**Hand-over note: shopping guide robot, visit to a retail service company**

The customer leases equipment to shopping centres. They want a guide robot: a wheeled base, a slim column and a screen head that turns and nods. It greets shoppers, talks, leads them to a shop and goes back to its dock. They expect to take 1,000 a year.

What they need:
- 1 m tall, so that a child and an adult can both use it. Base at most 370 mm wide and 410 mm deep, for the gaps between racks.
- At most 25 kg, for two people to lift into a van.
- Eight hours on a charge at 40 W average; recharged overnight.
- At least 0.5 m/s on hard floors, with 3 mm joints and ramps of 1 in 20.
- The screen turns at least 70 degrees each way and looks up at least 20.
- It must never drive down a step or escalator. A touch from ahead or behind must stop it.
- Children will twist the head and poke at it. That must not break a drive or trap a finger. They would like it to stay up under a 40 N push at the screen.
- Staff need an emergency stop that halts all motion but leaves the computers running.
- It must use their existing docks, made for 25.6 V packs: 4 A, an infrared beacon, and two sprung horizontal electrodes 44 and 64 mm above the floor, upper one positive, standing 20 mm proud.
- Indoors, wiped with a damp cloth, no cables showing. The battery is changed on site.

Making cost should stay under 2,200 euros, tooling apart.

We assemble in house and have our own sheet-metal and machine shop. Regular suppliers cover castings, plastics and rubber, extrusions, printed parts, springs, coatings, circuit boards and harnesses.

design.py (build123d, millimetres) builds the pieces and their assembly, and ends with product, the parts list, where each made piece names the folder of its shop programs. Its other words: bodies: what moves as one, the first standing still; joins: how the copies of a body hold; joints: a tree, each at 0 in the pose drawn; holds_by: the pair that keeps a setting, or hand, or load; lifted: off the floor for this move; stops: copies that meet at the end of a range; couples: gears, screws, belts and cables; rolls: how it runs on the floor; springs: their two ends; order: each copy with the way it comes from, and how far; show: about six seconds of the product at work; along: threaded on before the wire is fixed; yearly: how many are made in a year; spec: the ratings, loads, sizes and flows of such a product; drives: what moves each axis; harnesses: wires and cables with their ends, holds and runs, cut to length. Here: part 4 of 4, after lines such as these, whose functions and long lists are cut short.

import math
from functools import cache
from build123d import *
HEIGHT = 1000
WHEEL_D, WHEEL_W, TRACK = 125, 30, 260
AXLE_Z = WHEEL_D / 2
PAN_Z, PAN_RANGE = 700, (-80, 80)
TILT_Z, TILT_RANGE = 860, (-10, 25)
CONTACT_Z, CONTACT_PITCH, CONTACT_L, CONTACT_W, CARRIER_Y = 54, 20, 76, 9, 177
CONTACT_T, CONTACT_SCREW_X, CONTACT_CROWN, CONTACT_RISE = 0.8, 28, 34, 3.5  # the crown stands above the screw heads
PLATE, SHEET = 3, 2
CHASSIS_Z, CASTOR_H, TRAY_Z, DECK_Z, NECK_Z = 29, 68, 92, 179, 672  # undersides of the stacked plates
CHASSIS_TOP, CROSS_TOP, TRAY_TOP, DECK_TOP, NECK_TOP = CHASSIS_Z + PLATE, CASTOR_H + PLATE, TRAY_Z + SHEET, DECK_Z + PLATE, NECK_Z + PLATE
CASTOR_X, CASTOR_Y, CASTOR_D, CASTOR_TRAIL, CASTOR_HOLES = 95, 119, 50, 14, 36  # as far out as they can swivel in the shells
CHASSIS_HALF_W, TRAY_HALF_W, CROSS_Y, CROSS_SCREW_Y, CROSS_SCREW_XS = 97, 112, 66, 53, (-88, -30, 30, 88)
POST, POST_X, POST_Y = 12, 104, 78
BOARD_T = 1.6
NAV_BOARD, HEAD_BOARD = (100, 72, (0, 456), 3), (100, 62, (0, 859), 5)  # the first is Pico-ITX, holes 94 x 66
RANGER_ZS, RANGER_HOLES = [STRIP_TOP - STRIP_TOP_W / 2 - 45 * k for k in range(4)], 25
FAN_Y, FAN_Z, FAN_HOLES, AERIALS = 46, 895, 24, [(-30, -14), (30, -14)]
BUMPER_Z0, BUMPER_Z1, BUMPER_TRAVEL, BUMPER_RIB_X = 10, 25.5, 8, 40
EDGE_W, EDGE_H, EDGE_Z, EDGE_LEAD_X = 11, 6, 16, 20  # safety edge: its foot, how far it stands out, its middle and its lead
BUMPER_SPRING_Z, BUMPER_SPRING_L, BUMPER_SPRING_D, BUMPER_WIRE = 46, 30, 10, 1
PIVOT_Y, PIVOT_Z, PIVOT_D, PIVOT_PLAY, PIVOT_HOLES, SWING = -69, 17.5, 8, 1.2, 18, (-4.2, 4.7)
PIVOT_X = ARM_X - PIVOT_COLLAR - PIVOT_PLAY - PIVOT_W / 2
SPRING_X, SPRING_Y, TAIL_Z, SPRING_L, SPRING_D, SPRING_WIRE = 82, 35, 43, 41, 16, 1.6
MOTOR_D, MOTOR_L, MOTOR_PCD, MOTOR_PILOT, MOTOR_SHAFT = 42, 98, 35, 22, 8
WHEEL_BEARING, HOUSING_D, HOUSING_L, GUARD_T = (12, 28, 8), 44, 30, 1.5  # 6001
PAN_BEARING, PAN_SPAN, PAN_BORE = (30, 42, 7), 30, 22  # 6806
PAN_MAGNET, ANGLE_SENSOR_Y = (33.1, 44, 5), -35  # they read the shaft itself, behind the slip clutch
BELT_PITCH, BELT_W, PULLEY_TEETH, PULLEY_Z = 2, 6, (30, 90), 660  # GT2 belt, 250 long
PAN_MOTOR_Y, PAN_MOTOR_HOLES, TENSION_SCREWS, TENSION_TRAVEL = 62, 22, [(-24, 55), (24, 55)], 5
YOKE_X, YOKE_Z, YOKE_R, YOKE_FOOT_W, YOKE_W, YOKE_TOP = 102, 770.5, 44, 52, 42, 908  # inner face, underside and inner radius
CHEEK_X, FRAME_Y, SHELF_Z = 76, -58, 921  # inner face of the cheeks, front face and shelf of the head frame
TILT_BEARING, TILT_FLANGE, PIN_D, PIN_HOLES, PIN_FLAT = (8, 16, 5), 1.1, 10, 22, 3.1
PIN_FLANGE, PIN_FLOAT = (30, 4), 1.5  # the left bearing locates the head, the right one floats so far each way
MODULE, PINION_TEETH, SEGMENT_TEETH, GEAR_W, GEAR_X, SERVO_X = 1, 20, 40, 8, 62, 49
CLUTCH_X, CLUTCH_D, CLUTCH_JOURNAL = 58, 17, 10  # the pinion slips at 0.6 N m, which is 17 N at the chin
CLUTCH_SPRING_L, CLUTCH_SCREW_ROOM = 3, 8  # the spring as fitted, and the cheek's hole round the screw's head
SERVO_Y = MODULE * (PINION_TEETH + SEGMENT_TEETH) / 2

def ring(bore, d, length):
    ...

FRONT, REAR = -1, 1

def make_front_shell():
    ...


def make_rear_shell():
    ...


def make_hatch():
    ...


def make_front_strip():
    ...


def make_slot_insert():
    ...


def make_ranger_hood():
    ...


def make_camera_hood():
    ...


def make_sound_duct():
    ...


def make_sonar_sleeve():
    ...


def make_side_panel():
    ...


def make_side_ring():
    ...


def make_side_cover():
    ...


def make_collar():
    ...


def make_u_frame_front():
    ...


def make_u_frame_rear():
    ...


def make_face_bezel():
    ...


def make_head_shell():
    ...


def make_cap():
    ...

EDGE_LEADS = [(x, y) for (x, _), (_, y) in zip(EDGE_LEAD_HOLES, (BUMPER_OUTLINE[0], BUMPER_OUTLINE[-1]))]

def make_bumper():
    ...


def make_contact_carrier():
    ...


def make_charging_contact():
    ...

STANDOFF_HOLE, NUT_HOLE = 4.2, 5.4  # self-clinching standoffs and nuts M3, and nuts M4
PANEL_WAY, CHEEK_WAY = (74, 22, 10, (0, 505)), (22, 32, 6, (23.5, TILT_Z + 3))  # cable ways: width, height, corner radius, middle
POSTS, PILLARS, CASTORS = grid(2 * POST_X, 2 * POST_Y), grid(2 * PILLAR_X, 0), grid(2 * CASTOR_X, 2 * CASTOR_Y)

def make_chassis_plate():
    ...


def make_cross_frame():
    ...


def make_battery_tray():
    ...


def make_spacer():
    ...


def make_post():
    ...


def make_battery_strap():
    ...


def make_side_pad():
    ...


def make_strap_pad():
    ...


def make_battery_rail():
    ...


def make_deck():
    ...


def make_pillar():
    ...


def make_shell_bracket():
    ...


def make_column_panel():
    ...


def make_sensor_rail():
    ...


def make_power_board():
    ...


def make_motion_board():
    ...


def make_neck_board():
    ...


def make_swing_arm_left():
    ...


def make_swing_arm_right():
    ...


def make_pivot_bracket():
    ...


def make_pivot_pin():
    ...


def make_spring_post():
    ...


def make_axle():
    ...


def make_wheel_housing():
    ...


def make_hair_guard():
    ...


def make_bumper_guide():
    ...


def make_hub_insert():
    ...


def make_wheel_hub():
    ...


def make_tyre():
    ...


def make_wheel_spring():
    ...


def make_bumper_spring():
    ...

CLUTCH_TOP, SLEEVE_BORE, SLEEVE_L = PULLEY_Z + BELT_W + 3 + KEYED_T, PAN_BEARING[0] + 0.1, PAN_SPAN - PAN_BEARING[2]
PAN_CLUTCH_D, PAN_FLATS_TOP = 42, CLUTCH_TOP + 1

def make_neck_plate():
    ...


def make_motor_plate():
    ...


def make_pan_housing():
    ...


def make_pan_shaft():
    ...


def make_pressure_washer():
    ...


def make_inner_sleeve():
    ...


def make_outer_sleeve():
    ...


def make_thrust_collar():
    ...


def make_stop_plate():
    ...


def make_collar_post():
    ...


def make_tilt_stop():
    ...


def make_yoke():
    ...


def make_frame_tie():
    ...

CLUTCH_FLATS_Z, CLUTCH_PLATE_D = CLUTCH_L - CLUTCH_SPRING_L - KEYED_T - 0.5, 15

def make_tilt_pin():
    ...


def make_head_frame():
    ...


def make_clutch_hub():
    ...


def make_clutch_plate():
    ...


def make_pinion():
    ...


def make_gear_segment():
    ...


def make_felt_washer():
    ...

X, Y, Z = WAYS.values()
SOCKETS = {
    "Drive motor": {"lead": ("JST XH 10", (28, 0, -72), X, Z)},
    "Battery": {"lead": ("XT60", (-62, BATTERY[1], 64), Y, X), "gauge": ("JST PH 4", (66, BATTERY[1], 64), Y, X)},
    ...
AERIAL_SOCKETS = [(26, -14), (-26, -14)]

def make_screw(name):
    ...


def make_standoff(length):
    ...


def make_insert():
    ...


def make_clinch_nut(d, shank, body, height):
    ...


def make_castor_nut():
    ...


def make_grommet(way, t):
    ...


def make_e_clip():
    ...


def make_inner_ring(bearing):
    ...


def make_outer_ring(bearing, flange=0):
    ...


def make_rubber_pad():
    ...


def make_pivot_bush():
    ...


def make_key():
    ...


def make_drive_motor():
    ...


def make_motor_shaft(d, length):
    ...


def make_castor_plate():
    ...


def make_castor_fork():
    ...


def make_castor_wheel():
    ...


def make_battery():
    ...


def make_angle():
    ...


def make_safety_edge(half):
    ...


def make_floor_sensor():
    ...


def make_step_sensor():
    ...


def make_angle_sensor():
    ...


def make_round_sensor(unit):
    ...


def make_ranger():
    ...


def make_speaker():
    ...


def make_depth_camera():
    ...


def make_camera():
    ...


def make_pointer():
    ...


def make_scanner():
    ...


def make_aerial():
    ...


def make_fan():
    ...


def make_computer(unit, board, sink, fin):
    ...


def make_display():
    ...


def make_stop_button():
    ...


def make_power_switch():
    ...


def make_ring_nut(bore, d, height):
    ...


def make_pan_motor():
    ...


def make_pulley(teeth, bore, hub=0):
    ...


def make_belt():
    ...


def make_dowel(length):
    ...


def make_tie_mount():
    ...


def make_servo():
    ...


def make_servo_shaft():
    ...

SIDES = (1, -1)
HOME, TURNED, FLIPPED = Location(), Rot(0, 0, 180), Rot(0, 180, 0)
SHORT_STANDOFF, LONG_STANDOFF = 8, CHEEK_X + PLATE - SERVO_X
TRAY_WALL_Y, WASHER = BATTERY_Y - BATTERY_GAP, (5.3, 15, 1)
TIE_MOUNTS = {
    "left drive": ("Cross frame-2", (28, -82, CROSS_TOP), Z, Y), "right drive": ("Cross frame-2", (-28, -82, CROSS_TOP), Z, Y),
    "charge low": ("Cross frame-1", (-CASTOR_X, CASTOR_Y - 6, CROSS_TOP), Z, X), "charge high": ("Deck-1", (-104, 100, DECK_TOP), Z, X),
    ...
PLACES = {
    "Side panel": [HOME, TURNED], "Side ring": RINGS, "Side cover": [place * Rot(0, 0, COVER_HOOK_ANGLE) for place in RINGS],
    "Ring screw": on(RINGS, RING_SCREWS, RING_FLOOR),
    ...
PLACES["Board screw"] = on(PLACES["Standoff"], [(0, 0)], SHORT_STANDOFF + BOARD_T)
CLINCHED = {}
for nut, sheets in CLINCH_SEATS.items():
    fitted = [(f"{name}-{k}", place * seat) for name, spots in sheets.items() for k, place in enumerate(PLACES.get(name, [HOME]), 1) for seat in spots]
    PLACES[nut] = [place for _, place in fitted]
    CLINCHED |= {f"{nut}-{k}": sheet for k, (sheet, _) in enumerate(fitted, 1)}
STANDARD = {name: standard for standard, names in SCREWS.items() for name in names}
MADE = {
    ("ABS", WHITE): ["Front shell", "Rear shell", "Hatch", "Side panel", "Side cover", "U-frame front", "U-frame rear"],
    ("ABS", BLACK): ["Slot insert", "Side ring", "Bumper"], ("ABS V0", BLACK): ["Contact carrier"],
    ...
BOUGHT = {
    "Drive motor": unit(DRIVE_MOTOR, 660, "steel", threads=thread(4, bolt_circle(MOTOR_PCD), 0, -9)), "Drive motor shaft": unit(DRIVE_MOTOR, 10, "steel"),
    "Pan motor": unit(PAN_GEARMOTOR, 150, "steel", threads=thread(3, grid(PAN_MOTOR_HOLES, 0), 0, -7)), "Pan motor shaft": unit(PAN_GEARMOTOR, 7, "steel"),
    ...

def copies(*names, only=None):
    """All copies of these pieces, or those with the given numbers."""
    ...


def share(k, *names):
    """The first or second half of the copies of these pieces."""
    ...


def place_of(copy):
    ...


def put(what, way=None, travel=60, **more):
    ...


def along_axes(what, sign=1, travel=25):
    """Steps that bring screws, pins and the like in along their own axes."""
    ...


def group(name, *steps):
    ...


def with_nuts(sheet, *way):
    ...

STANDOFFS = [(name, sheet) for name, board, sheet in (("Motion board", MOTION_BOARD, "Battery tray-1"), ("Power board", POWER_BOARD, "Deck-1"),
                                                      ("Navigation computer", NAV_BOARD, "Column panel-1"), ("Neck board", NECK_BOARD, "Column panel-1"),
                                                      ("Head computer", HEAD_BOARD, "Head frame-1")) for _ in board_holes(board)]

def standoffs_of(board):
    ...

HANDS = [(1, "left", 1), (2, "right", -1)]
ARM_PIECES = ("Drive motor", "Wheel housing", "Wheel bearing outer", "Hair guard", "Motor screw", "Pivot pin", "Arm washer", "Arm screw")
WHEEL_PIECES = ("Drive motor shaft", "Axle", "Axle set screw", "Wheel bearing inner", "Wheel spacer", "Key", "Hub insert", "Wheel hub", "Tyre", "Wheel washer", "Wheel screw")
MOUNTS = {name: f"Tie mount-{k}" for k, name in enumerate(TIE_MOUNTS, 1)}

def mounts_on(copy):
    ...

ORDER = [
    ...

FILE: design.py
    # Column, neck and head
    put("@column", Z), put("Deck screw", Z), put("@pan unit", Z), put("Pillar top screw", Z, 120), put("Collar", Z, 120), put("Collar screw", Z),
    put("Yoke", Z), put("Yoke screw", Z, 160), *along_axes("Tilt stop"), *along_axes("Tilt stop screw"), put("@head", Z, 140), *along_axes("Tilt pin screw"),
    put("@face", -Y, 180), put("Bezel screw", Y, 25), put("Cap", Z, 90), *along_axes("Cap screw"),
    *(with_nuts(copy, Z, 120) for copy in copies("Frame tie")), *along_axes("Tie screw"), put("U-frame front", -Y, 180), put("U-frame front screw", Y, 240),
    put("Head shell", Y, 190), put("Head shell screw", Y, 130), put("U-frame rear", Y, 190), put("U-frame rear screw", Y, 150),
    # Covers and battery
    put("@front", -Y, 190), put("Front shell screw", Y, 25), put("@rear", Y, 190), put("Rear shell screw", Y, 150),
    *(put(f"Side panel-{k}", X * side, 80) for k, _, side in HANDS), *along_axes("Side ring"), *along_axes("Ring screw", 1, 40), *along_axes("Side cover"),
    put("Battery", Y, 280), group("strap", put("Battery strap"), put("Strap pad", -Y)), put("@strap", Y, 110), put("Strap screw", Y, 110), put("Hatch", Y), put("Hatch screw", Y),
]

# ======== Wiring
# Rails: +24V      battery 25.6 V, 7.5 A fuse, power switch; charged at 29.2 V 4 A from the contacts, through a 6.3 A fuse and two diodes
#        +24V_RUN  +24V through a relay and then a soft-start transistor, 6 A at the peak: Feed harness, a 3 A fuse for each wheel, 0.5 A for the brakes
#        +12V      5 A converter on the power board, 3 A fuse: Riser harness, neck board, and through 1.5 A the head computer
#        +12V_RUN  a 3 A fuse of its own and the stop button's second contact: pan driver, and through 1.5 A the tilt servo
#        +5V       converters: 1 A on the power board (motion board), 3 A on the neck board (computer, amplifier); sensor leads are fused at 0.5 A on both
# Stop button (power board J4): one contact drops the relay and opens the brake coils' return, the other shuts the transistor and cuts pan and tilt.
# The springs then apply both wheel brakes, 1.8 N m each, even while the rolling motors feed +24V_RUN.
# Releasing the button starts nothing: the motion board raises ENABLE only after staff reset it, and drops it on a fault.
# Wheel motors, encoders and brakes: built-in drivers and the brake switch, motion board J4 and J5, Drive harnesses. Floor sensors: J6. Safety edges: J9, J10.
# Front sonar: J2. Rear sonar and dock receiver: J8. Stop state, dock voltage, and the pack's gauge and thermistor (power board J8): J7, Status harness.
# Pan motor and encoder: DRV8871, neck board J6. Pan angle: J7. Tilt servo: J4, Head harness. Rangers and step sensor: J3. Speakers: J8.
# Depth camera and scanner: navigation computer. Display, camera, pointer, fan and aerials: head computer.
COLOURS = ("yellow", "green", "blue", "white", "orange", "violet", "grey", "brown")
POWER, MOTION, NECK = "Power board-1", "Motion board-1", "Neck board-1"


def header(board, reference, **more):
    return {"board": board, "ref": reference, **more}


def plug_in(copy, key="lead", **more):
    place, (plug, mouth, out, row) = place_of(copy), SOCKETS[copy.rpartition("-")[0]][key]
    out, row = (place.from_local_coords(way) - place.origin for way in (out, row))
    return {"on": copy, "by": plug, "at": place.from_local_coords(mouth), "out": out, "row": row, **more}


def tie(copy, point, along=Z):
    return {"tie": copy, "at": point, "along": along}


def on_mount(name, bundle):
    _, point, out, along = TIE_MOUNTS[name]
    return tie(MOUNTS[name], Vector(point) + out * (4.2 + bundle / 2), along)


def leads(a, b, nets, size, amps=0.05, first=1, thin=None, onto=1):
    """Wires pin for pin between two ends; supplies and motor leads carry the amps, and signals may be thinner."""
    wires = []
    for k, net in enumerate(nets.split()):
        colour = "red" if net[0] == "+" else "black" if net == "GND" else COLOURS[k % len(COLOURS)]
        loaded = colour in ("red", "black") or net.startswith(("PAN", "LEFT", "RIGHT", "BAT", "FUSED"))
        wires.append([net, f"{a}.{first + k}", f"{b}.{onto + k}", f"{size if loaded else thin or size} {colour}", amps if loaded else 0.04])
    return wires


def lead(name, after, a, b, run, wires, cover=None, **holds):
    """A harness without branches, from end a to end b."""
    via = ["a", *run, "b"]
    return {"name": name, "after": after, "ends": {"a": a, "b": b}, "holds": holds, "runs": [{"via": via, "cover": cover} if cover else via],
            **({"cables": [{**wires, "from": "a", "to": "b"}]} if isinstance(wires, dict) else {"wires": wires})}


def head_lead(name, key, run, nets, amps, after=MOUNTS["head"], **holds):
    return lead(name, after, plug_in(f"{name}-1"), plug_in("Head computer-1", key), run, leads("a", "b", nets, "AWG30", amps), "twisted", **holds)


def edge_lead(k, end, run, **holds):
    """A safety edge's own lead, which passes up through the bumper to its plug."""
    root = {"on": f"{end} edge-1", "by": "lead", "at": [*EDGE_LEADS[k - 1], EDGE_Z], "out": Y * SIDES[k - 1], "row": X, "pitch": 1.2}
    return lead(f"{end} edge", "Guide screw-1", root, header(MOTION, f"J{8 + k}", keyed="by its label"), run, leads("a", "b", f"BUMP{k} GND", "AWG26 flex"), **holds)


def spade(k, side):
    return {"on": f"Charging contact-{k}", "by": "spade 6.3", "at": [side * (CONTACT_L - CONTACT_T) / 2, CARRIER_Y - 12.5, CONTACT_Z + side * CONTACT_PITCH / 2], "out": -Y, "row": Z}


BASE_BUILT, COLUMN_BUILT, NECK_BUILT = "Cross frame screw-1", "Deck screw-1", "Pillar top screw-1"
FLOOR_ENDS = {f"FLOOR{k}": copy for k, copy in enumerate(copies("Floor sensor"), 1)}
HARNESSES = [
    *(lead(f"{hand.capitalize()} drive", "Spring post screw-1", plug_in(f"Drive motor-{k}"), header(MOTION, f"J{3 + k}", after=BASE_BUILT, keyed="by its label"),
           [65, [side * 28, -48, 68], [side * 28, -62, 77], "t", 80, [side * 34, -112, 82], [side * 38, -123, 101]],
           leads("a", "b", "+24V_? GND +5V_F PWM_? DIR_? BRAKE ENC_A_? ENC_B_?".replace("?", hand[0].upper()), "AWG22 flex", 1.6, thin="AWG26 flex")
           + leads("a", "b", "+24V_HOLD HOLD", "AWG26 flex", 0.1, 9, onto=9),
           t=on_mount(f"{hand} drive", 4.8) | {"after": BASE_BUILT}) for k, hand, side in HANDS),
    {"name": "Floor", "after": "Castor nut-1",
     "ends": {"board": header(MOTION, "J6"), **{net: plug_in(copy, keyed="by its label") for net, copy in FLOOR_ENDS.items()}},
     "holds": {"fork": {"at": [0, -120, 88], "along": Z}, **{f"{name} {hand}": on_mount(f"{name} {hand}", bundle) for _, hand, _ in HANDS
                                                             for name, bundle in (("eyes", 2.4), ("fore", 1.6), ("aft", 1.6), ("eye", 1.6))}},
     "runs": [["board", 36, [0, -120, 106], "fork"],
              *(run for k, hand, side in HANDS for run in (
                  ["fork", 95, [side * 35, -128, 78], f"eyes {hand}"], [f"eyes {hand}", 70, [side * 105, -124, 88], [side * 98, -138, 97], f"FLOOR{k}"],
                  [f"eyes {hand}", 75, [side * 112, -116, 90], [side * 126, -106, 98], f"FLOOR{k + 2}"],
                  [f"eyes {hand}", 110, [side * 98, -108, 79], [side * 92, -78, 82], [side * 97, -58, 92], f"fore {hand}", 69, f"aft {hand}",
                   70, [side * 97, 58, 92], f"eye {hand}", 80, [side * 90, 108, 86], [side * 93, 132, 98], f"FLOOR{k + 4}"]))],
     "wires": [wire for k, net in enumerate(FLOOR_ENDS) for wire in leads("board", net, f"+5V_F GND {net}", "AWG28", first=3 * k + 1)]},
    edge_lead(1, "Front", [18, "t1", 135, [20, -134, 18], [20, -128, 26], [24, -126, 56], [40, -98, 72], "t2", 135, [74, -88, 82], [62, -112, 90], [18, -121, 124]],
              t1=on_mount("nose", 2), t2=on_mount("edge front", 2)),
    edge_lead(2, "Rear", [40, "t1", 140, [-20, 134, 18], [-20, 128, 26], [-14, 126, 56], [16, 96, 76], "t2", 100, [80, 70, 80], [100, 57, 92], "t3", 69, "t4",
                          90, [100, -57, 92], [86, -72, 80], "t5", 105, [36, -98, 92], [24, -119, 122]],
              t1=on_mount("tail", 2), t2=on_mount("edge rear", 2), t3=on_mount("aft left", 5.4), t4=on_mount("fore left", 5.4), t5=on_mount("edge front", 6)),
    {"name": "Charge", "after": COLUMN_BUILT,
     "ends": {"board": header(POWER, "J2"), "plus": spade(1, 1), "minus": spade(2, -1), "frame": {"on": "Deck screw-2", "by": "ring M6", "at": [-POST_X, POST_Y, DECK_TOP], "out": -Y}},
     "holds": {"high": on_mount("charge high", 4), "post": tie("Post-2", [-POST_X - 8.6, POST_Y + 2, 160]), "low": on_mount("charge low", 4),
               "fork": {"at": [-46, 134, 82], "along": [1, 0.5, 0]}},
     "runs": [["board", 85, [-58, 104, 222], [-76, 101, 198], "high", 70, [-127, 94, 184], "post", 115, [-120, 100, 100], "low", 56, "fork"],
              ["fork", 100, [20, 143, 72], "plus"], ["fork", 60, [-33, 141, 68], [-38, 144, 52], "minus"], ["board", 140, [-60, 90, 224], [-92, 48, 206], [-102, 42, 190], "frame"]],
     "wires": [["CHARGE", "board.1", "plus.1", "AWG18 red", 4], ["GND", "board.3", "minus.1", "AWG18 black", 4], ["GND", "board.2", "frame.1", "AWG18 black", 0]]},
    lead("Battery", COLUMN_BUILT, header(POWER, "J1"), plug_in("Battery-1", after="Battery-1"), [150, [-30, 118, 228], [-52, 136, 195], [-62, 122, 162]],
         [["GND", "a.1", "b.1", "AWG16 silicone black", 5], ["BAT", "a.2", "b.2", "AWG16 silicone red", 5]]),
    lead("Gauge", COLUMN_BUILT, header(POWER, "J8"), plug_in("Battery-1", "gauge", after="Battery-1"), [140, [76, 112, 216], [70, 134, 192], [66, 118, 162]],
         leads("a", "b", "SDA SCL THERM GND", "AWG26")),
    lead("Status", COLUMN_BUILT, header(POWER, "J7"), header(MOTION, "J7"), [85, [79, 50, 218], [80, 32, 196], "rear", 95, "front", 100, [52, -104, 186], [54, -120, 160]],
         leads("a", "b", "ENABLE STOP DOCKED THERM SDA GND SCL", "AWG26"), rear=on_mount("status rear", 3.4), front=on_mount("status front", 3.4)),
    {"name": "Dock", "after": COLUMN_BUILT, "ends": {"board": header(MOTION, "J8"), "sonar": plug_in("Sonar-2"), "beacon": plug_in("Dock receiver-1")},
     "holds": {"front": on_mount("dock front", 3.6), "rear": on_mount("dock rear", 3.6), "fork": {"at": [0, 92, 226], "along": Y}},
     "runs": [["board", 75, [18, -118, 172], [18, -100, 186], "front", 105, "rear", 90, [-12, 46, 212], "fork"], ["fork", 55, "sonar"], ["fork", 55, "beacon"]],
     "wires": leads("board", "sonar", "+5V_F TRIG ECHO_REAR GND", "AWG26") + leads("board", "beacon", "+5V_F DOCK_L DOCK_R GND", "AWG26", first=5)},
    lead("Feed", COLUMN_BUILT, header(POWER, "J5"), header(MOTION, "J1"), [95, [17, 36, 224], [10, 14, 196], "rear", 80, "front", 80, [-35, -108, 187], [-36, -123, 174]],
         leads("a", "b", "+24V_RUN GND", "AWG18", 3.2) + leads("a", "b", "+5V GND", "AWG22", 0.3, 3, onto=3), rear=on_mount("feed rear", 4.6), front=on_mount("feed front", 4.6)),
    lead("Riser", COLUMN_BUILT, header(POWER, "J6"), header(NECK, "J1"),
         [108, [-32, 26, 232], [-30, 6, 254], "t1", 77, "t2", 98, "t3", 130, [-29, 0, 494], [-29, 14, 505], [-34, 38, 506], [-38, 46, 518]],
         leads("a", "b", "+12V GND +12V_RUN GND +12V GND", "AWG22", 1.2),
         t1=tie("Pillar-2", [-37.5, 0, 280]), t2=tie("Pillar-2", [-37.5, 0, 355]), t3=on_mount("riser", 4.6)),
    lead("CAN bus", COLUMN_BUILT, header(MOTION, "J3"), header(NECK, "J5", keyed="blue housing"),
         [80, [36, -119, 172], [34, -104, 187], "t1", 145, [32, -14, 206], "t2", 77, "t3", 98, "t4", 120, [30, 2, 495], [30, 14, 505], [36, 34, 507], [40, 41, 518]],
         leads("a", "b", "CANH CANL GND", "AWG26"), "twisted",
         t1=on_mount("bus low", 2), t2=tie("Pillar-1", [38.7, 0, 280]), t3=tie("Pillar-1", [38.7, 0, 355]), t4=on_mount("bus high", 2)),
    lead("Stop", NECK_BUILT, header(POWER, "J4"), plug_in("Stop button-1"),
         [106, [60, 36, 228], [65, 4, 250], "t1", 72, "t2", 114, [69, 0, 390], "t3", 112, "t4", 165, [67, 30, 586], [50, 58, 590], [12, 48, 612]],
         leads("a", "b", "+12V_STOP COIL +12V_STOP +12V_RUN", "AWG22", 1),
         t1=tie("Pillar-1", [62.1, 0, 270]), t2=tie("Pillar-1", [62.1, 0, 340]), t3=on_mount("stop low", 3.7), t4=on_mount("stop high", 3.7)),
    lead("Switch", COLUMN_BUILT, header(POWER, "J3"), plug_in("Power switch-1"), [150, [24, 76, 246], "t", 130, [40, 16, 340], [8, 30, 352]],
         leads("a", "b", "FUSED +24V", "AWG18", 5), t=tie("Pillar-1", [46, 12.6, 300])),
    lead("Sonar", COLUMN_BUILT, header(MOTION, "J2"), plug_in("Sonar-1"), [105, [0, -119, 171], [0, -100, 186], [0, -78, 197]], leads("a", "b", "+5V_F TRIG ECHO GND", "AWG26")),
    lead("Computer", "Rail screw-1", header(NECK, "J2"), plug_in("Navigation computer-1", "main"), [70, [-16, 50, 505]],
         leads("a", "b", "+5V GND NAV_TX NAV_RX", "AWG22", 1.8, thin="AWG26")),
    lead("Depth camera", "Rail screw-1", plug_in("Navigation computer-1", "depth"), plug_in("Depth camera-1"), [105, [0, 8, 360]], {"kind": "USB cable", "d": 3.5, "amps": 0.4}),
    {"name": "Rangers", "after": "Rail screw-1",
     "ends": {"r6": header(NECK, "J3"), **{f"r{k}": plug_in(copy, keyed="by its place in the chain") for k, copy in enumerate(copies("Ranger", "Step sensor"), 1)}},
     "holds": {"t": on_mount("rangers", 2)},
     "runs": [["r6", 115, [2, 41, 517], [2, 14, 505], [1, 2, 492], "t", 95, [0, -14, 420], "r5"], ["r5", 60, [0, -42, 436], "r4"],
              *([f"r{k + 1}", 65, [0, -45, RANGER_ZS[k] + 22], f"r{k}"] for k in range(1, 4))],
     "wires": [wire for k in range(1, 6) for wire in leads(f"r{k + 1}", f"r{k}", "+5V_F GND SDA SCL", "AWG28", 0.04 * k)]},
    {"name": "Speakers", "after": "Rail screw-1", "ends": {"board": header(NECK, "J8"), **{f"s{k}": plug_in(f"Speaker-{k}", keyed="by its colours") for k in (1, 2)}},
     "holds": {"fork": {"at": [-14, -18, 618], "along": Y}},
     "runs": [["board", 95, [-12, 42, 598], [-13, 18, 619], "fork"], ["fork", 50, "s1"], ["fork", 65, "s2"]],
     "wires": leads("board", "s2", "LEFT_P LEFT_N", "AWG26", 0.4) + [["RIGHT_N", "board.4", "s1.2", "AWG26 blue", 0.4], ["RIGHT_P", "board.5", "s1.1", "AWG26 white", 0.4]]},
    lead("Pan angle", NECK_BUILT, header(NECK, "J7"), plug_in("Angle sensor-1"), [90, [-34, 43, 598], [-35, 16, 617], "t1", 120, [-42, -30, 654], [-58, -56, 672], "t2", 60, [-42, -40, 726]],
         leads("a", "b", "+5V_F GND ANGLE", "AWG26"), t1=on_mount("angle", 2), t2=tie("Collar post-1", [-48, -39.3, 705])),
    lead("Scanner", NECK_BUILT, plug_in("Scanner-1"), plug_in("Navigation computer-1", "scanner"),
         [50, [44, -54, 710], "t1", 120, [58, -55, 674], [42, -28, 655], "t2", 70, "t3", 120, [14, 0, 515], [8, 14, 503], [7, 38, 497]],
         leads("a", "b", "SCAN SPEED GND +5V", "AWG28", 0.2), "twisted", t1=tie("Collar post-2", [48, -39.3, 694]), t2=on_mount("scanner high", 2), t3=on_mount("scanner", 2)),
    lead("Pan", NECK_BUILT, header(NECK, "J6"), plug_in("Pan motor-1"), [90, [32, 42, 598], "t", 130, [48, 40, 668], [46, 58, 700], [38, 62, 730]],
         leads("a", "b", "PAN_1 PAN_2", "AWG24", 0.6) + leads("a", "b", "+3V3 GND ENC_A ENC_B", "AWG28", 0.02, 3, onto=3), t=tie("Pillar-1", [44, 11.8, 650])),
    {"name": "Head", "after": "Tilt pin screw-3",
     "ends": {"board": header(NECK, "J4"), "link": plug_in("Navigation computer-1", "link"), "computer": plug_in("Head computer-1", "main", fitted_in_place=True),
              "servo": plug_in("Servo-1", fitted_in_place=True)},
     "holds": {"fork": {"at": [18, 22, 505], "along": Y}, "neck": on_mount("neck", 4.6),
               "chin": tie("Yoke-1", [-52, YOKE_W / 2 + 2.5, YOKE_Z + 2.5], X),
               "arm": tie("Yoke-1", [-YOKE_X - 2, YOKE_W / 2 + 2.5, 820]), "head": on_mount("head", 4.6)},
     "runs": [["board", 50, [20, 44, 516], "fork"], ["link", 50, [20, 43, 494], "fork"],
              ["fork", 80, [10, -2, 516], "neck"],
              {"via": ["neck", 295, [0, 0, 650], [0, -3, 750], [0, 16, 765], [-14, 36, 768], "chin", 85, [-90, 24, 785], "arm",
                       105, [-105, 25, 850], [-88, 25, 862], [-68, 21, 870], "head"], "cover": "braid"},
              ["head", 60, "computer"], ["head", 130, [-54, -20, 886], [-6, 22, 874], "servo"]],
     "wires": leads("board", "computer", "+12V_HEAD GND", "AWG26 flex", 0.9) + leads("board", "computer", "AUDIO_L AUDIO_R GND", "AWG28 flex", first=3, onto=3)
     + leads("link", "computer", "LINK_TX LINK_RX GND", "AWG28 flex", onto=6) + leads("board", "servo", "GND +12V_SERVO SERVO", "AWG26 flex", 0.5, 6, "AWG28 flex")},
    head_lead("Display", "display", [65, [0, -36, 810], [0, -24, 823]], "+5V GND D0+ D0- D1+ D1- D2+ D2- CLOCK+ CLOCK- GND +5V LIGHT ENABLE", 0.2, "Bezel screw-1"),
    head_lead("Camera", "camera", [50, [0, -28, 898]], "+5V D- D+ GND", 0.2),
    head_lead("Pointer", "pointer", [95, [38, -34, 933], [47, -28, 918], [38, -24, 892]], "+5V AIM FIRE GND", 0.06),
    lead("Fan", MOUNTS["head"], {"on": "Fan-1", "by": "lead", "at": [15, FAN_Y + 4, FAN_Z], "out": X, "row": Z, "pitch": 1.2}, plug_in("Head computer-1", "fan"),
         [105, [25, 44, 896], [18, 10, 896]], leads("a", "b", "+5V GND", "AWG28", 0.1)),
    *(lead(f"Aerial {k}", MOUNTS["head"], {"on": f"Aerial-{k}", "by": "lead", "at": [x, y, SHELF_Z - 3], "out": -Z},
           {"on": "Head computer-1", "by": "U.FL", "at": place_of("Head computer-1").from_local_coords((*spot, BOARD_T + 1.2)), "out": Y, "exit": Z, "keyed": "either fits"},
           [90, [0.75 * x, -22, 878]], {"kind": "coax", "d": 1.13}) for k, ((x, y), spot) in enumerate(zip(AERIALS, AERIAL_SOCKETS), 1)),
]

if __name__ == "__main__":
    assembly = Compound(children=[
        HOME * make_front_shell(),  # Front shell-1
        HOME * make_rear_shell(),  # Rear shell-1
        HOME * make_hatch(),  # Hatch-1
        *[place * piece for piece in [make_side_panel()] for place in PLACES["Side panel"]],  # Side panel
        *[place * piece for piece in [make_side_cover()] for place in PLACES["Side cover"]],  # Side cover
        HOME * make_u_frame_front(),  # U-frame front-1
        HOME * make_u_frame_rear(),  # U-frame rear-1
        HOME * make_slot_insert(),  # Slot insert-1
        *[place * piece for piece in [make_side_ring()] for place in PLACES["Side ring"]],  # Side ring
        HOME * make_collar(),  # Collar-1
        HOME * make_bumper(),  # Bumper-1
        HOME * make_contact_carrier(),  # Contact carrier-1
        HOME * make_face_bezel(),  # Face bezel-1
        HOME * make_head_shell(),  # Head shell-1
        HOME * make_front_strip(),  # Front strip-1
        PLACES["Cap"][0] * make_cap(),  # Cap-1
        *[place * piece for piece in [make_sonar_sleeve()] for place in PLACES["Sonar sleeve"]],  # Sonar sleeve
        HOME * make_ranger_hood(),  # Ranger hood-1
        HOME * make_camera_hood(),  # Camera hood-1
        HOME * make_sound_duct(),  # Sound duct-1
        *[place * piece for piece in [make_tyre()] for place in PLACES["Tyre"]],  # Tyre
        *[place * piece for piece in [make_wheel_hub()] for place in PLACES["Wheel hub"]],  # Wheel hub
        PLACES["Gear segment"][0] * make_gear_segment(),  # Gear segment-1
        PLACES["Pinion"][0] * make_pinion(),  # Pinion-1
        PLACES["Clutch hub"][0] * make_clutch_hub(),  # Clutch hub-1
        HOME * make_chassis_plate(),  # Chassis plate-1
        *[place * piece for piece in [make_cross_frame()] for place in PLACES["Cross frame"]],  # Cross frame
        HOME * make_battery_tray(),  # Battery tray-1
        PLACES["Battery strap"][0] * make_battery_strap(),  # Battery strap-1
        HOME * make_deck(),  # Deck-1
        *[place * piece for piece in [make_spacer()] for place in PLACES["Spacer"]],  # Spacer
        *[place * piece for piece in [make_post()] for place in PLACES["Post"]],  # Post
        *[place * piece for piece in [make_shell_bracket()] for place in PLACES["Shell bracket"]],  # Shell bracket
        *[place * piece for piece in [make_pivot_bracket()] for place in PLACES["Pivot bracket"]],  # Pivot bracket
        *[place * piece for piece in [make_hair_guard()] for place in PLACES["Hair guard"]],  # Hair guard
        HOME * make_motor_plate(),  # Motor plate-1
        *[place * piece for piece in [make_frame_tie()] for place in PLACES["Frame tie"]],  # Frame tie
        HOME * make_swing_arm_left(),  # Swing arm left-1
        HOME * make_swing_arm_right(),  # Swing arm right-1
        HOME * make_stop_plate(),  # Stop plate-1
        *[place * piece for piece in [make_axle()] for place in PLACES["Axle"]],  # Axle
        *[place * piece for piece in [make_hub_insert()] for place in PLACES["Hub insert"]],  # Hub insert
        *[place * piece for piece in [make_pivot_pin()] for place in PLACES["Pivot pin"]],  # Pivot pin
        *[place * piece for piece in [make_spring_post()] for place in PLACES["Spring post"]],  # Spring post
        *[place * piece for piece in [make_bumper_guide()] for place in PLACES["Bumper guide"]],  # Bumper guide
        *[place * piece for piece in [make_tilt_pin()] for place in PLACES["Tilt pin"]],  # Tilt pin
        HOME * make_pan_shaft(),  # Pan shaft-1
        HOME * make_column_panel(),  # Column panel-1
        HOME * make_sensor_rail(),  # Sensor rail-1
        HOME * make_neck_plate(),  # Neck plate-1
        HOME * make_yoke(),  # Yoke-1
        HOME * make_head_frame(),  # Head frame-1
        *[place * piece for piece in [make_wheel_housing()] for place in PLACES["Wheel housing"]],  # Wheel housing
        HOME * make_pan_housing(),  # Pan housing-1
        PLACES["Inner sleeve"][0] * make_inner_sleeve(),  # Inner sleeve-1
        PLACES["Outer sleeve"][0] * make_outer_sleeve(),  # Outer sleeve-1
        HOME * make_thrust_collar(),  # Thrust collar-1
        *[place * piece for piece in [make_collar_post()] for place in PLACES["Collar post"]],  # Collar post
        *[place * piece for piece in [make_tilt_stop()] for place in PLACES["Tilt stop"]],  # Tilt stop
        *[place * piece for piece in [make_pillar()] for place in PLACES["Pillar"]],  # Pillar
        *[place * piece for piece in [make_charging_contact()] for place in PLACES["Charging contact"]],  # Charging contact
        *[place * piece for piece in [make_wheel_spring()] for place in PLACES["Wheel spring"]],  # Wheel spring
        *[place * piece for piece in [make_bumper_spring()] for place in PLACES["Bumper spring"]],  # Bumper spring
        PLACES["Side pad"][0] * make_side_pad(),  # Side pad-1
        PLACES["Strap pad"][0] * make_strap_pad(),  # Strap pad-1
        *[place * piece for piece in [make_battery_rail()] for place in PLACES["Battery rail"]],  # Battery rail
        *[place * piece for piece in [make_felt_washer()] for place in PLACES["Felt washer"]],  # Felt washer
        PLACES["Power board"][0] * make_power_board(),  # Power board-1
        PLACES["Motion board"][0] * make_motion_board(),  # Motion board-1
        PLACES["Neck board"][0] * make_neck_board(),  # Neck board-1
        *[place * piece for piece in [make_drive_motor()] for place in PLACES["Drive motor"]],  # Drive motor
        *[place * piece for piece in [make_motor_shaft(MOTOR_SHAFT, 15)] for place in PLACES["Drive motor shaft"]],  # Drive motor shaft
        PLACES["Pan motor"][0] * make_pan_motor(),  # Pan motor-1
        PLACES["Pan motor shaft"][0] * make_motor_shaft(6, 25),  # Pan motor shaft-1
        PLACES["Servo"][0] * make_servo(),  # Servo-1
        PLACES["Servo shaft"][0] * make_servo_shaft(),  # Servo shaft-1
        *[place * piece for piece in [make_castor_plate()] for place in PLACES["Castor plate"]],  # Castor plate
        *[place * piece for piece in [make_castor_fork()] for place in PLACES["Castor fork"]],  # Castor fork
        *[place * piece for piece in [make_castor_wheel()] for place in PLACES["Castor wheel"]],  # Castor wheel
        *[place * piece for piece in [make_inner_ring(WHEEL_BEARING)] for place in PLACES["Wheel bearing inner"]],  # Wheel bearing inner
        *[place * piece for piece in [make_outer_ring(WHEEL_BEARING)] for place in PLACES["Wheel bearing outer"]],  # Wheel bearing outer
        *[place * piece for piece in [make_inner_ring(PAN_BEARING)] for place in PLACES["Pan bearing inner"]],  # Pan bearing inner
        *[place * piece for piece in [make_outer_ring(PAN_BEARING)] for place in PLACES["Pan bearing outer"]],  # Pan bearing outer
        *[place * piece for piece in [make_inner_ring(TILT_BEARING)] for place in PLACES["Tilt bearing inner"]],  # Tilt bearing inner
        *[place * piece for piece in [make_outer_ring(TILT_BEARING, TILT_FLANGE)] for place in PLACES["Tilt bearing outer"]],  # Tilt bearing outer
        PLACES["Tilt shim"][0] * ring(TILT_BEARING[0] + 0.1, 10.4, PIN_FLOAT),  # Tilt shim-1
        *[place * piece for piece in [make_pivot_bush()] for place in PLACES["Pivot bush"]],  # Pivot bush
        *[place * piece for piece in [make_key()] for place in PLACES["Key"]],  # Key
        *[place * piece for piece in [ring(12.1, 16, 2)] for place in PLACES["Wheel spacer"]],  # Wheel spacer
        *[place * piece for piece in [ring(*WASHER)] for place in PLACES["Wheel washer"]],  # Wheel washer
        *[place * piece for piece in [ring(*WASHER)] for place in PLACES["Arm washer"]],  # Arm washer
        *[place * piece for piece in [make_e_clip()] for place in PLACES["E-clip"]],  # E-clip
        *[place * piece for piece in [make_rubber_pad()] for place in PLACES["Rubber pad"]],  # Rubber pad
        PLACES["Home pin"][0] * make_dowel(32),  # Home pin-1
        *[place * piece for piece in [make_clinch_nut(4, NUT_HOLE, 7.9, 2)] for place in PLACES["Clinch nut"]],  # Clinch nut
        *[place * piece for piece in [make_clinch_nut(3, STANDOFF_HOLE, 6.3, 1.5)] for place in PLACES["Small clinch nut"]],  # Small clinch nut
        *[place * piece for piece in [make_castor_nut()] for place in PLACES["Castor nut"]],  # Castor nut
        PLACES["Panel grommet"][0] * make_grommet(PANEL_WAY, SHEET),  # Panel grommet-1
        PLACES["Head grommet"][0] * make_grommet(CHEEK_WAY, PLATE),  # Head grommet-1
        *[place * piece for piece in [make_insert()] for place in PLACES["Insert"]],  # Insert
        *[place * piece for piece in [make_standoff(SHORT_STANDOFF)] for place in PLACES["Standoff"]],  # Standoff
        *[place * piece for piece in [make_standoff(LONG_STANDOFF)] for place in PLACES["Long standoff"]],  # Long standoff
        *[place * piece for piece in [make_angle()] for place in PLACES["Angle"]],  # Angle
        PLACES["Small pulley"][0] * make_pulley(PULLEY_TEETH[0], 6.02, 16),  # Small pulley-1
        PLACES["Large pulley"][0] * make_pulley(PULLEY_TEETH[1], SLEEVE_BORE),  # Large pulley-1
        PLACES["Belt"][0] * make_belt(),  # Belt-1
        *[place * piece for piece in [ring(SLEEVE_BORE, PAN_CLUTCH_D, 1)] for place in PLACES["Friction washer"]],  # Friction washer
        *[place * piece for piece in [make_pressure_washer()] for place in PLACES["Pressure washer"]],  # Pressure washer
        PLACES["Wave spring"][0] * ring(30.4, 40, 1.5),  # Wave spring-1
        PLACES["Lock nut"][0] * make_ring_nut(30, 45, 7),  # Lock nut-1
        PLACES["Clutch washer"][0] * ring(CLUTCH_JOURNAL + 0.1, CLUTCH_D, 1),  # Clutch washer-1
        PLACES["Clutch plate"][0] * make_clutch_plate(),  # Clutch plate-1
        PLACES["Clutch spring"][0] * ring(CLUTCH_JOURNAL + 0.3, CLUTCH_PLATE_D, CLUTCH_SPRING_L),  # Clutch spring-1
        PLACES["Pinion washer"][0] * ring(3.2, CLUTCH_PLATE_D, 1),  # Pinion washer-1
        PLACES["Battery"][0] * make_battery(),  # Battery-1
        PLACES["Navigation computer"][0] * make_computer("Navigation computer", NAV_BOARD, 56, 16),  # Navigation computer-1
        PLACES["Head computer"][0] * make_computer("Head computer", HEAD_BOARD, 36, 10),  # Head computer-1
        PLACES["Display"][0] * make_display(),  # Display-1
        PLACES["Camera"][0] * make_camera(),  # Camera-1
        PLACES["Scanner"][0] * make_scanner(),  # Scanner-1
        PLACES["Pointer"][0] * make_pointer(),  # Pointer-1
        PLACES["Fan"][0] * make_fan(),  # Fan-1
        *[place * piece for piece in [make_aerial()] for place in PLACES["Aerial"]],  # Aerial
        PLACES["Depth camera"][0] * make_depth_camera(),  # Depth camera-1
        *[place * piece for piece in [make_ranger()] for place in PLACES["Ranger"]],  # Ranger
        *[place * piece for piece in [make_speaker()] for place in PLACES["Speaker"]],  # Speaker
        *[place * piece for piece in [make_round_sensor("Sonar")] for place in PLACES["Sonar"]],  # Sonar
        PLACES["Dock receiver"][0] * make_round_sensor("Dock receiver"),  # Dock receiver-1
        *[place * piece for piece in [make_floor_sensor()] for place in PLACES["Floor sensor"]],  # Floor sensor
        PLACES["Step sensor"][0] * make_step_sensor(),  # Step sensor-1
        PLACES["Step sensor nut"][0] * make_ring_nut(12, 18, 3),  # Step sensor nut-1
        PLACES["Angle sensor"][0] * make_angle_sensor(),  # Angle sensor-1
        PLACES["Pan magnet"][0] * ring(*PAN_MAGNET),  # Pan magnet-1
        HOME * make_safety_edge(FRONT),  # Front edge-1
        HOME * make_safety_edge(REAR),  # Rear edge-1
        PLACES["Stop button"][0] * make_stop_button(),  # Stop button-1
        PLACES["Stop button nut"][0] * make_ring_nut(22, 29, 5),  # Stop button nut-1
        PLACES["Power switch"][0] * make_power_switch(),  # Power switch-1
        PLACES["Power switch nut"][0] * make_ring_nut(19, 25, 4),  # Power switch nut-1
        *[place * piece for piece in [make_tie_mount()] for place in PLACES["Tie mount"]],  # Tie mount
        *[place * piece for piece in [make_screw(STANDARD["Motor screw"])] for place in PLACES["Motor screw"]],  # Motor screw
        *[place * piece for piece in [make_screw(STANDARD["Spigot screw"])] for place in PLACES["Spigot screw"]],  # Spigot screw
        *[place * piece for piece in [make_screw(STANDARD["Pillar foot screw"])] for place in PLACES["Pillar foot screw"]],  # Pillar foot screw
        *[place * piece for piece in [make_screw(STANDARD["Pillar top screw"])] for place in PLACES["Pillar top screw"]],  # Pillar top screw
        *[place * piece for piece in [make_screw(STANDARD["Deck screw"])] for place in PLACES["Deck screw"]],  # Deck screw
        *[place * piece for piece in [make_screw(STANDARD["Tray screw"])] for place in PLACES["Tray screw"]],  # Tray screw
        *[place * piece for piece in [make_screw(STANDARD["Axle set screw"])] for place in PLACES["Axle set screw"]],  # Axle set screw
        PLACES["Pulley set screw"][0] * make_screw(STANDARD["Pulley set screw"]),  # Pulley set screw-1
        *[place * piece for piece in [make_screw(STANDARD["Floor sensor screw"])] for place in PLACES["Floor sensor screw"]],  # Floor sensor screw
        *[place * piece for piece in [make_screw(STANDARD["Carrier screw"])] for place in PLACES["Carrier screw"]],  # Carrier screw
        *[place * piece for piece in [make_screw(STANDARD["Board screw"])] for place in PLACES["Board screw"]],  # Board screw
        *[place * piece for piece in [make_screw(STANDARD["Sensor screw"])] for place in PLACES["Sensor screw"]],  # Sensor screw
        *[place * piece for piece in [make_screw(STANDARD["Angle sensor screw"])] for place in PLACES["Angle sensor screw"]],  # Angle sensor screw
        *[place * piece for piece in [make_screw(STANDARD["U-frame rear screw"])] for place in PLACES["U-frame rear screw"]],  # U-frame rear screw
        *[place * piece for piece in [make_screw(STANDARD["Tilt pin screw"])] for place in PLACES["Tilt pin screw"]],  # Tilt pin screw
        PLACES["Pinion screw"][0] * make_screw(STANDARD["Pinion screw"]),  # Pinion screw-1
        *[place * piece for piece in [make_screw(STANDARD["Scanner screw"])] for place in PLACES["Scanner screw"]],  # Scanner screw
        *[place * piece for piece in [make_screw(STANDARD["Cap screw"])] for place in PLACES["Cap screw"]],  # Cap screw
        *[place * piece for piece in [make_screw(STANDARD["Head shell screw"])] for place in PLACES["Head shell screw"]],  # Head shell screw
        *[place * piece for piece in [make_screw(STANDARD["Tie screw"])] for place in PLACES["Tie screw"]],  # Tie screw
        *[place * piece for piece in [make_screw(STANDARD["Pan motor screw"])] for place in PLACES["Pan motor screw"]],  # Pan motor screw
        *[place * piece for piece in [make_screw(STANDARD["Servo screw"])] for place in PLACES["Servo screw"]],  # Servo screw
        *[place * piece for piece in [make_screw(STANDARD["Pointer screw"])] for place in PLACES["Pointer screw"]],  # Pointer screw
        *[place * piece for piece in [make_screw(STANDARD["Camera screw"])] for place in PLACES["Camera screw"]],  # Camera screw
        *[place * piece for piece in [make_screw(STANDARD["Fan screw"])] for place in PLACES["Fan screw"]],  # Fan screw
        *[place * piece for piece in [make_screw(STANDARD["Front shell screw"])] for place in PLACES["Front shell screw"]],  # Front shell screw
        *[place * piece for piece in [make_screw(STANDARD["Rear shell screw"])] for place in PLACES["Rear shell screw"]],  # Rear shell screw
        *[place * piece for piece in [make_screw(STANDARD["Angle screw"])] for place in PLACES["Angle screw"]],  # Angle screw
        *[place * piece for piece in [make_screw(STANDARD["Panel screw"])] for place in PLACES["Panel screw"]],  # Panel screw
        *[place * piece for piece in [make_screw(STANDARD["Rail screw"])] for place in PLACES["Rail screw"]],  # Rail screw
        *[place * piece for piece in [make_screw(STANDARD["Bracket screw"])] for place in PLACES["Bracket screw"]],  # Bracket screw
        *[place * piece for piece in [make_screw(STANDARD["Ring screw"])] for place in PLACES["Ring screw"]],  # Ring screw
        *[place * piece for piece in [make_screw(STANDARD["Tension screw"])] for place in PLACES["Tension screw"]],  # Tension screw
        *[place * piece for piece in [make_screw(STANDARD["Spring post screw"])] for place in PLACES["Spring post screw"]],  # Spring post screw
        *[place * piece for piece in [make_screw(STANDARD["Stop plate screw"])] for place in PLACES["Stop plate screw"]],  # Stop plate screw
        *[place * piece for piece in [make_screw(STANDARD["Collar post screw"])] for place in PLACES["Collar post screw"]],  # Collar post screw
        *[place * piece for piece in [make_screw(STANDARD["Collar screw"])] for place in PLACES["Collar screw"]],  # Collar screw
        *[place * piece for piece in [make_screw(STANDARD["Yoke screw"])] for place in PLACES["Yoke screw"]],  # Yoke screw
        *[place * piece for piece in [make_screw(STANDARD["Strap screw"])] for place in PLACES["Strap screw"]],  # Strap screw
        *[place * piece for piece in [make_screw(STANDARD["Pivot screw"])] for place in PLACES["Pivot screw"]],  # Pivot screw
        *[place * piece for piece in [make_screw(STANDARD["Cross frame screw"])] for place in PLACES["Cross frame screw"]],  # Cross frame screw
        *[place * piece for piece in [make_screw(STANDARD["Angle foot screw"])] for place in PLACES["Angle foot screw"]],  # Angle foot screw
        *[place * piece for piece in [make_screw(STANDARD["Guide screw"])] for place in PLACES["Guide screw"]],  # Guide screw
        *[place * piece for piece in [make_screw(STANDARD["Wheel screw"])] for place in PLACES["Wheel screw"]],  # Wheel screw
        *[place * piece for piece in [make_screw(STANDARD["Arm screw"])] for place in PLACES["Arm screw"]],  # Arm screw
        *[place * piece for piece in [make_screw(STANDARD["Pan housing screw"])] for place in PLACES["Pan housing screw"]],  # Pan housing screw
        *[place * piece for piece in [make_screw(STANDARD["Tilt stop screw"])] for place in PLACES["Tilt stop screw"]],  # Tilt stop screw
        *[place * piece for piece in [make_screw(STANDARD["Castor screw"])] for place in PLACES["Castor screw"]],  # Castor screw
        *[place * piece for piece in [make_screw(STANDARD["Contact screw"])] for place in PLACES["Contact screw"]],  # Contact screw
        *[place * piece for piece in [make_screw(STANDARD["Hatch screw"])] for place in PLACES["Hatch screw"]],  # Hatch screw
        *[place * piece for piece in [make_screw(STANDARD["Bezel screw"])] for place in PLACES["Bezel screw"]],  # Bezel screw
        *[place * piece for piece in [make_screw(STANDARD["U-frame front screw"])] for place in PLACES["U-frame front screw"]],  # U-frame front screw
    ])

product = {
    "name": "Mall shopping guide robot",
    "yearly": 1000,
    "pieces": {**{name: {"folder": name.lower().replace(" ", "_").replace("-", "_"), "material": material, "finish": finish}
                  for (material, finish), names in MADE.items() for name in names}, **BOUGHT},
    "bodies": {
        "frame": ["Chassis plate-1"],
        **{f"{hand} arm": [f"Swing arm {hand}-1", f"E-clip-{k}", *share(k, *ARM_PIECES)] for k, hand, _ in HANDS},
        **{f"{hand} wheel": share(k, *WHEEL_PIECES) for k, hand, _ in HANDS},
        **{f"castor {part} {k}": [f"Castor {part}-{k}"] for k in range(1, 5) for part in ("fork", "wheel")},
        "bumper": copies("Bumper", "Front edge", "Rear edge") + mounts_on("Bumper-1"),
        "neck": copies("Pan shaft", "Pan bearing inner", "Inner sleeve", "Thrust collar", "Friction washer", "Pressure washer", "Wave spring", "Lock nut", "Pan magnet", "Tilt shim",
                       "Home pin", "Yoke", "Yoke screw", "Tilt pin", "Tilt pin screw", "Tilt bearing inner", "Gear segment", "Felt washer", "Frame tie", "Tie screw",
                       "Small clinch nut", "Tilt stop", "Tilt stop screw", "U-frame front", "U-frame rear", "U-frame front screw", "U-frame rear screw") + ["E-clip-3"],
        "clutch pulley": ["Large pulley-1"],
        "pan pulley": copies("Pan motor shaft", "Small pulley", "Pulley set screw"),
        "head": copies("Head frame", "Tilt bearing outer", "Servo", "Servo screw", "Head computer", "Pointer", "Pointer screw",
                       "Aerial", "Fan", "Fan screw", "Camera", "Camera screw", "Display", "Face bezel", "Bezel screw", "Cap", "Cap screw", "Head shell", "Head shell screw")
        + copies("Head grommet") + copies("Long standoff", only=range(1, 5)) + copies("Standoff", "Board screw", only=standoffs_of("Head computer")) + mounts_on("Head frame-1"),
        "tilt pinion": copies("Servo shaft", "Clutch hub", "Clutch washer", "Clutch plate", "Clutch spring", "Pinion washer", "Pinion screw"),
        "clutch pinion": ["Pinion-1"],
    },

    "joins": [
        *([f"Tyre-{k}", f"Wheel hub-{k}", "overmould"] for k, _, _ in HANDS),
        *([f"Wheel hub-{k}", f"Hub insert-{k}", "overmould"] for k, _, _ in HANDS),
        *([bush, f"Pivot bracket-{k}", "press"] for k, _, _ in HANDS for bush in share(k, "Pivot bush")),
        # Clinched: the sheet flows into the knurl and groove of each nut and standoff
        *([nut, sheet, "press"] for nut, sheet in CLINCHED.items()),
        *([copy, ("Head frame-1", "Neck plate-1")[k // 4], "press"] for k, copy in enumerate(copies("Long standoff"))),
        *([standoff, sheet, "press"] for standoff, (_, sheet) in zip(copies("Standoff"), STANDOFFS)),
        *([copy, "Head frame-1", "press"] for copy in copies("Tilt bearing outer")),  # pressed in up to their flanges
        *([copy, "Head frame-1", "snap"] for copy in copies("Aerial")),
        *([copy, "Front shell-1", "press"] for copy in copies("Insert")),  # knurled and set with heat
        *([copy, "Front shell-1", "glue"] for copy in copies("Front strip", "Slot insert")),
        *([copy, shell, "snap"] for copy in copies("Side panel") for shell in copies("Front shell", "Rear shell")),
        *([f"Side cover-{k}", f"Side ring-{k}", "snap"] for k, _, _ in HANDS),
        *([copy, "Yoke-1", "snap"] for copy in copies("U-frame front", "U-frame rear")),
        *([foot, ("Chassis plate-1", "Battery tray-1", "Stop plate-1")[k // 2], "glue"] for k, foot in enumerate(copies("Rubber pad"))),
        *([copy, base, "glue"] for name, base in (("Side pad", "Battery tray-1"), ("Battery rail", "Deck-1"), ("Strap pad", "Battery strap-1"),
                                                  ("Front edge", "Bumper-1"), ("Rear edge", "Bumper-1"), ("Pan magnet", "Pan shaft-1"), ("Ranger", "Ranger hood-1"),
                                                  ("Depth camera", "Camera hood-1"), ("Speaker", "Sound duct-1")) for copy in copies(name)),
        *([f"Felt washer-{k}", f"Tilt pin-{k}", "glue"] for k, _, _ in HANDS),
        *([MOUNTS[name], mount[0], "glue"] for name, mount in TIE_MOUNTS.items()),
        *(join for sleeve, sensor, shell in zip(copies("Sonar sleeve"), copies("Sonar", "Dock receiver"), ("Front shell-1", "Rear shell-1", "Rear shell-1"))
          for join in ([sleeve, shell, "press"], [sensor, sleeve, "press"])),
        ["Home pin-1", "Pan shaft-1", "glue"], ["Display-1", "Face bezel-1", "glue"],  # retaining compound; foam tape
        # Thread locker on what turns
        *([f"{screw}-{k}", f"Axle-{k}", "glue"] for k, _, _ in HANDS for screw in ("Wheel screw", "Axle set screw")),
        ["Pulley set screw-1", "Small pulley-1", "glue"], ["Lock nut-1", "Pan shaft-1", "glue"],
    ],
    "joints": [
        *(joint for _, hand, side in HANDS for joint in (
            {"name": f"{hand} swing", "type": "hinge", "on": "frame", "moves": f"{hand} arm", "at": [side * PIVOT_X, PIVOT_Y, PIVOT_Z], "axis": X, "range": SWING,
             "lifted": True},  # the wheel also drops into dips of the floor while the robot stands on it
            {"name": f"{hand} wheel", "type": "hinge", "on": f"{hand} arm", "moves": f"{hand} wheel", "at": [side * TRACK / 2, 0, AXLE_Z], "axis": X})),
        *(joint for k, (x, y) in enumerate(CASTORS, 1) for joint in (
            {"name": f"castor swivel {k}", "type": "hinge", "on": "frame", "moves": f"castor fork {k}", "at": [x, y, CASTOR_H - 10], "axis": Z},
            {"name": f"castor wheel {k}", "type": "hinge", "on": f"castor fork {k}", "moves": f"castor wheel {k}", "at": [x, y + CASTOR_TRAIL, CASTOR_D / 2], "axis": X})),
        {"name": "bumper", "type": "slide", "on": "frame", "moves": "bumper", "at": [0, 0, BUMPER_Z1], "axis": Y, "range": [-BUMPER_TRAVEL, BUMPER_TRAVEL]},
        # Pan and tilt: the ranges that the drives run; the lugs and studs stop them 5 and 3 degrees further
        {"name": "pan", "type": "hinge", "on": "frame", "moves": "neck", "at": [0, 0, PAN_Z], "axis": Z, "range": PAN_RANGE},
        {"name": "slip clutch", "type": "hinge", "on": "neck", "moves": "clutch pulley", "at": [0, 0, PULLEY_Z], "axis": Z, "holds_by": ["Friction washer-1", "Large pulley-1"]},
        {"name": "pan pulley", "type": "hinge", "on": "frame", "moves": "pan pulley", "at": [0, PAN_MOTOR_Y, NECK_TOP], "axis": Z},
        {"name": "tilt", "type": "hinge", "on": "neck", "moves": "head", "at": [0, 0, TILT_Z], "axis": -X, "range": TILT_RANGE},
        {"name": "tilt pinion", "type": "hinge", "on": "head", "moves": "tilt pinion", "at": [GEAR_X, SERVO_Y, TILT_Z], "axis": -X},
        {"name": "tilt clutch", "type": "hinge", "on": "tilt pinion", "moves": "clutch pinion", "at": [GEAR_X, SERVO_Y, TILT_Z], "axis": -X,
         "holds_by": ["Clutch washer-1", "Pinion-1"]},
    ],
    "stops": [
        *({"joint": f"{hand} swing", "at": SWING[0], "between": [f"Swing arm {hand}-1", f"Rubber pad-{k}"]} for k, hand, _ in HANDS),
        *({"joint": f"{hand} swing", "at": SWING[1], "between": [f"Drive motor-{k}", f"Rubber pad-{k + 2}"]} for k, hand, _ in HANDS),
        *({"joint": "bumper", "at": side * BUMPER_TRAVEL, "between": ["Bumper-1", "Bumper guide-1"]} for side in SIDES),
    ],
    "couples": [
        {"follows": "pan pulley", "drive": "pan", "between": ["Small pulley-1", "Large pulley-1"], "belt": "Belt-1"},
        {"follows": "tilt pinion", "drive": "tilt", "ratio": SEGMENT_TEETH / PINION_TEETH, "between": ["Pinion-1", "Gear segment-1"]},
    ],
    "springs": [
        *({"copy": f"Wheel spring-{k}", "from": [f"{hand} arm", [side * SPRING_X, SPRING_Y, TAIL_Z + PLATE]],
           "to": ["frame", [side * SPRING_X, SPRING_Y, TAIL_Z + PLATE + SPRING_L]]} for k, hand, side in HANDS),
        *({"copy": f"Bumper spring-{k}", "from": ["frame", [0, side * CROSS_Y, BUMPER_SPRING_Z]],
           "to": ["bumper", [0, side * (CROSS_Y + BUMPER_SPRING_L), BUMPER_SPRING_Z]]} for k, _, side in HANDS),
    ],
    "drives": [
        *({"joint": f"{hand} wheel", "by": share(k, "Drive motor", "Drive motor shaft"), "rated": 1.2, "peak": 3, "speed": 552, "brake": True} for k, hand, _ in HANDS),
        {"joint": "pan", "by": copies("Pan motor", "Pan motor shaft"), "rated": 0.6, "peak": 1.5, "speed": 60},
        {"joint": "tilt", "by": copies("Servo", "Servo shaft"), "rated": 0.8, "peak": 1.2, "speed": 40},  # the peak is what the clutch passes
    ],
    "rolls": {"along": -Y, "wheels": [*([f"{hand} wheel", f"Tyre-{k}"] for k, hand, _ in HANDS), *([f"castor wheel {k}", f"Castor wheel-{k}"] for k in range(1, 5))]},
    "order": ORDER,
    "harnesses": HARNESSES,
    "show": [{"move": {"roll": 400}, "seconds": 1.2}, {"move": {"tilt": 25, "pan": -35}, "seconds": 1}, {"move": {"tilt": 5, "pan": 60}, "seconds": 1.8},
             {"move": {"tilt": -10, "pan": 0}, "seconds": 1.2}, {"move": {"tilt": 0, "roll": 800}, "seconds": 1.2}],
    "spec": {"size": [None, None, HEIGHT], "grams": 20000, "volts": 25.6, "watts": 40, "run_hours": 8},
}
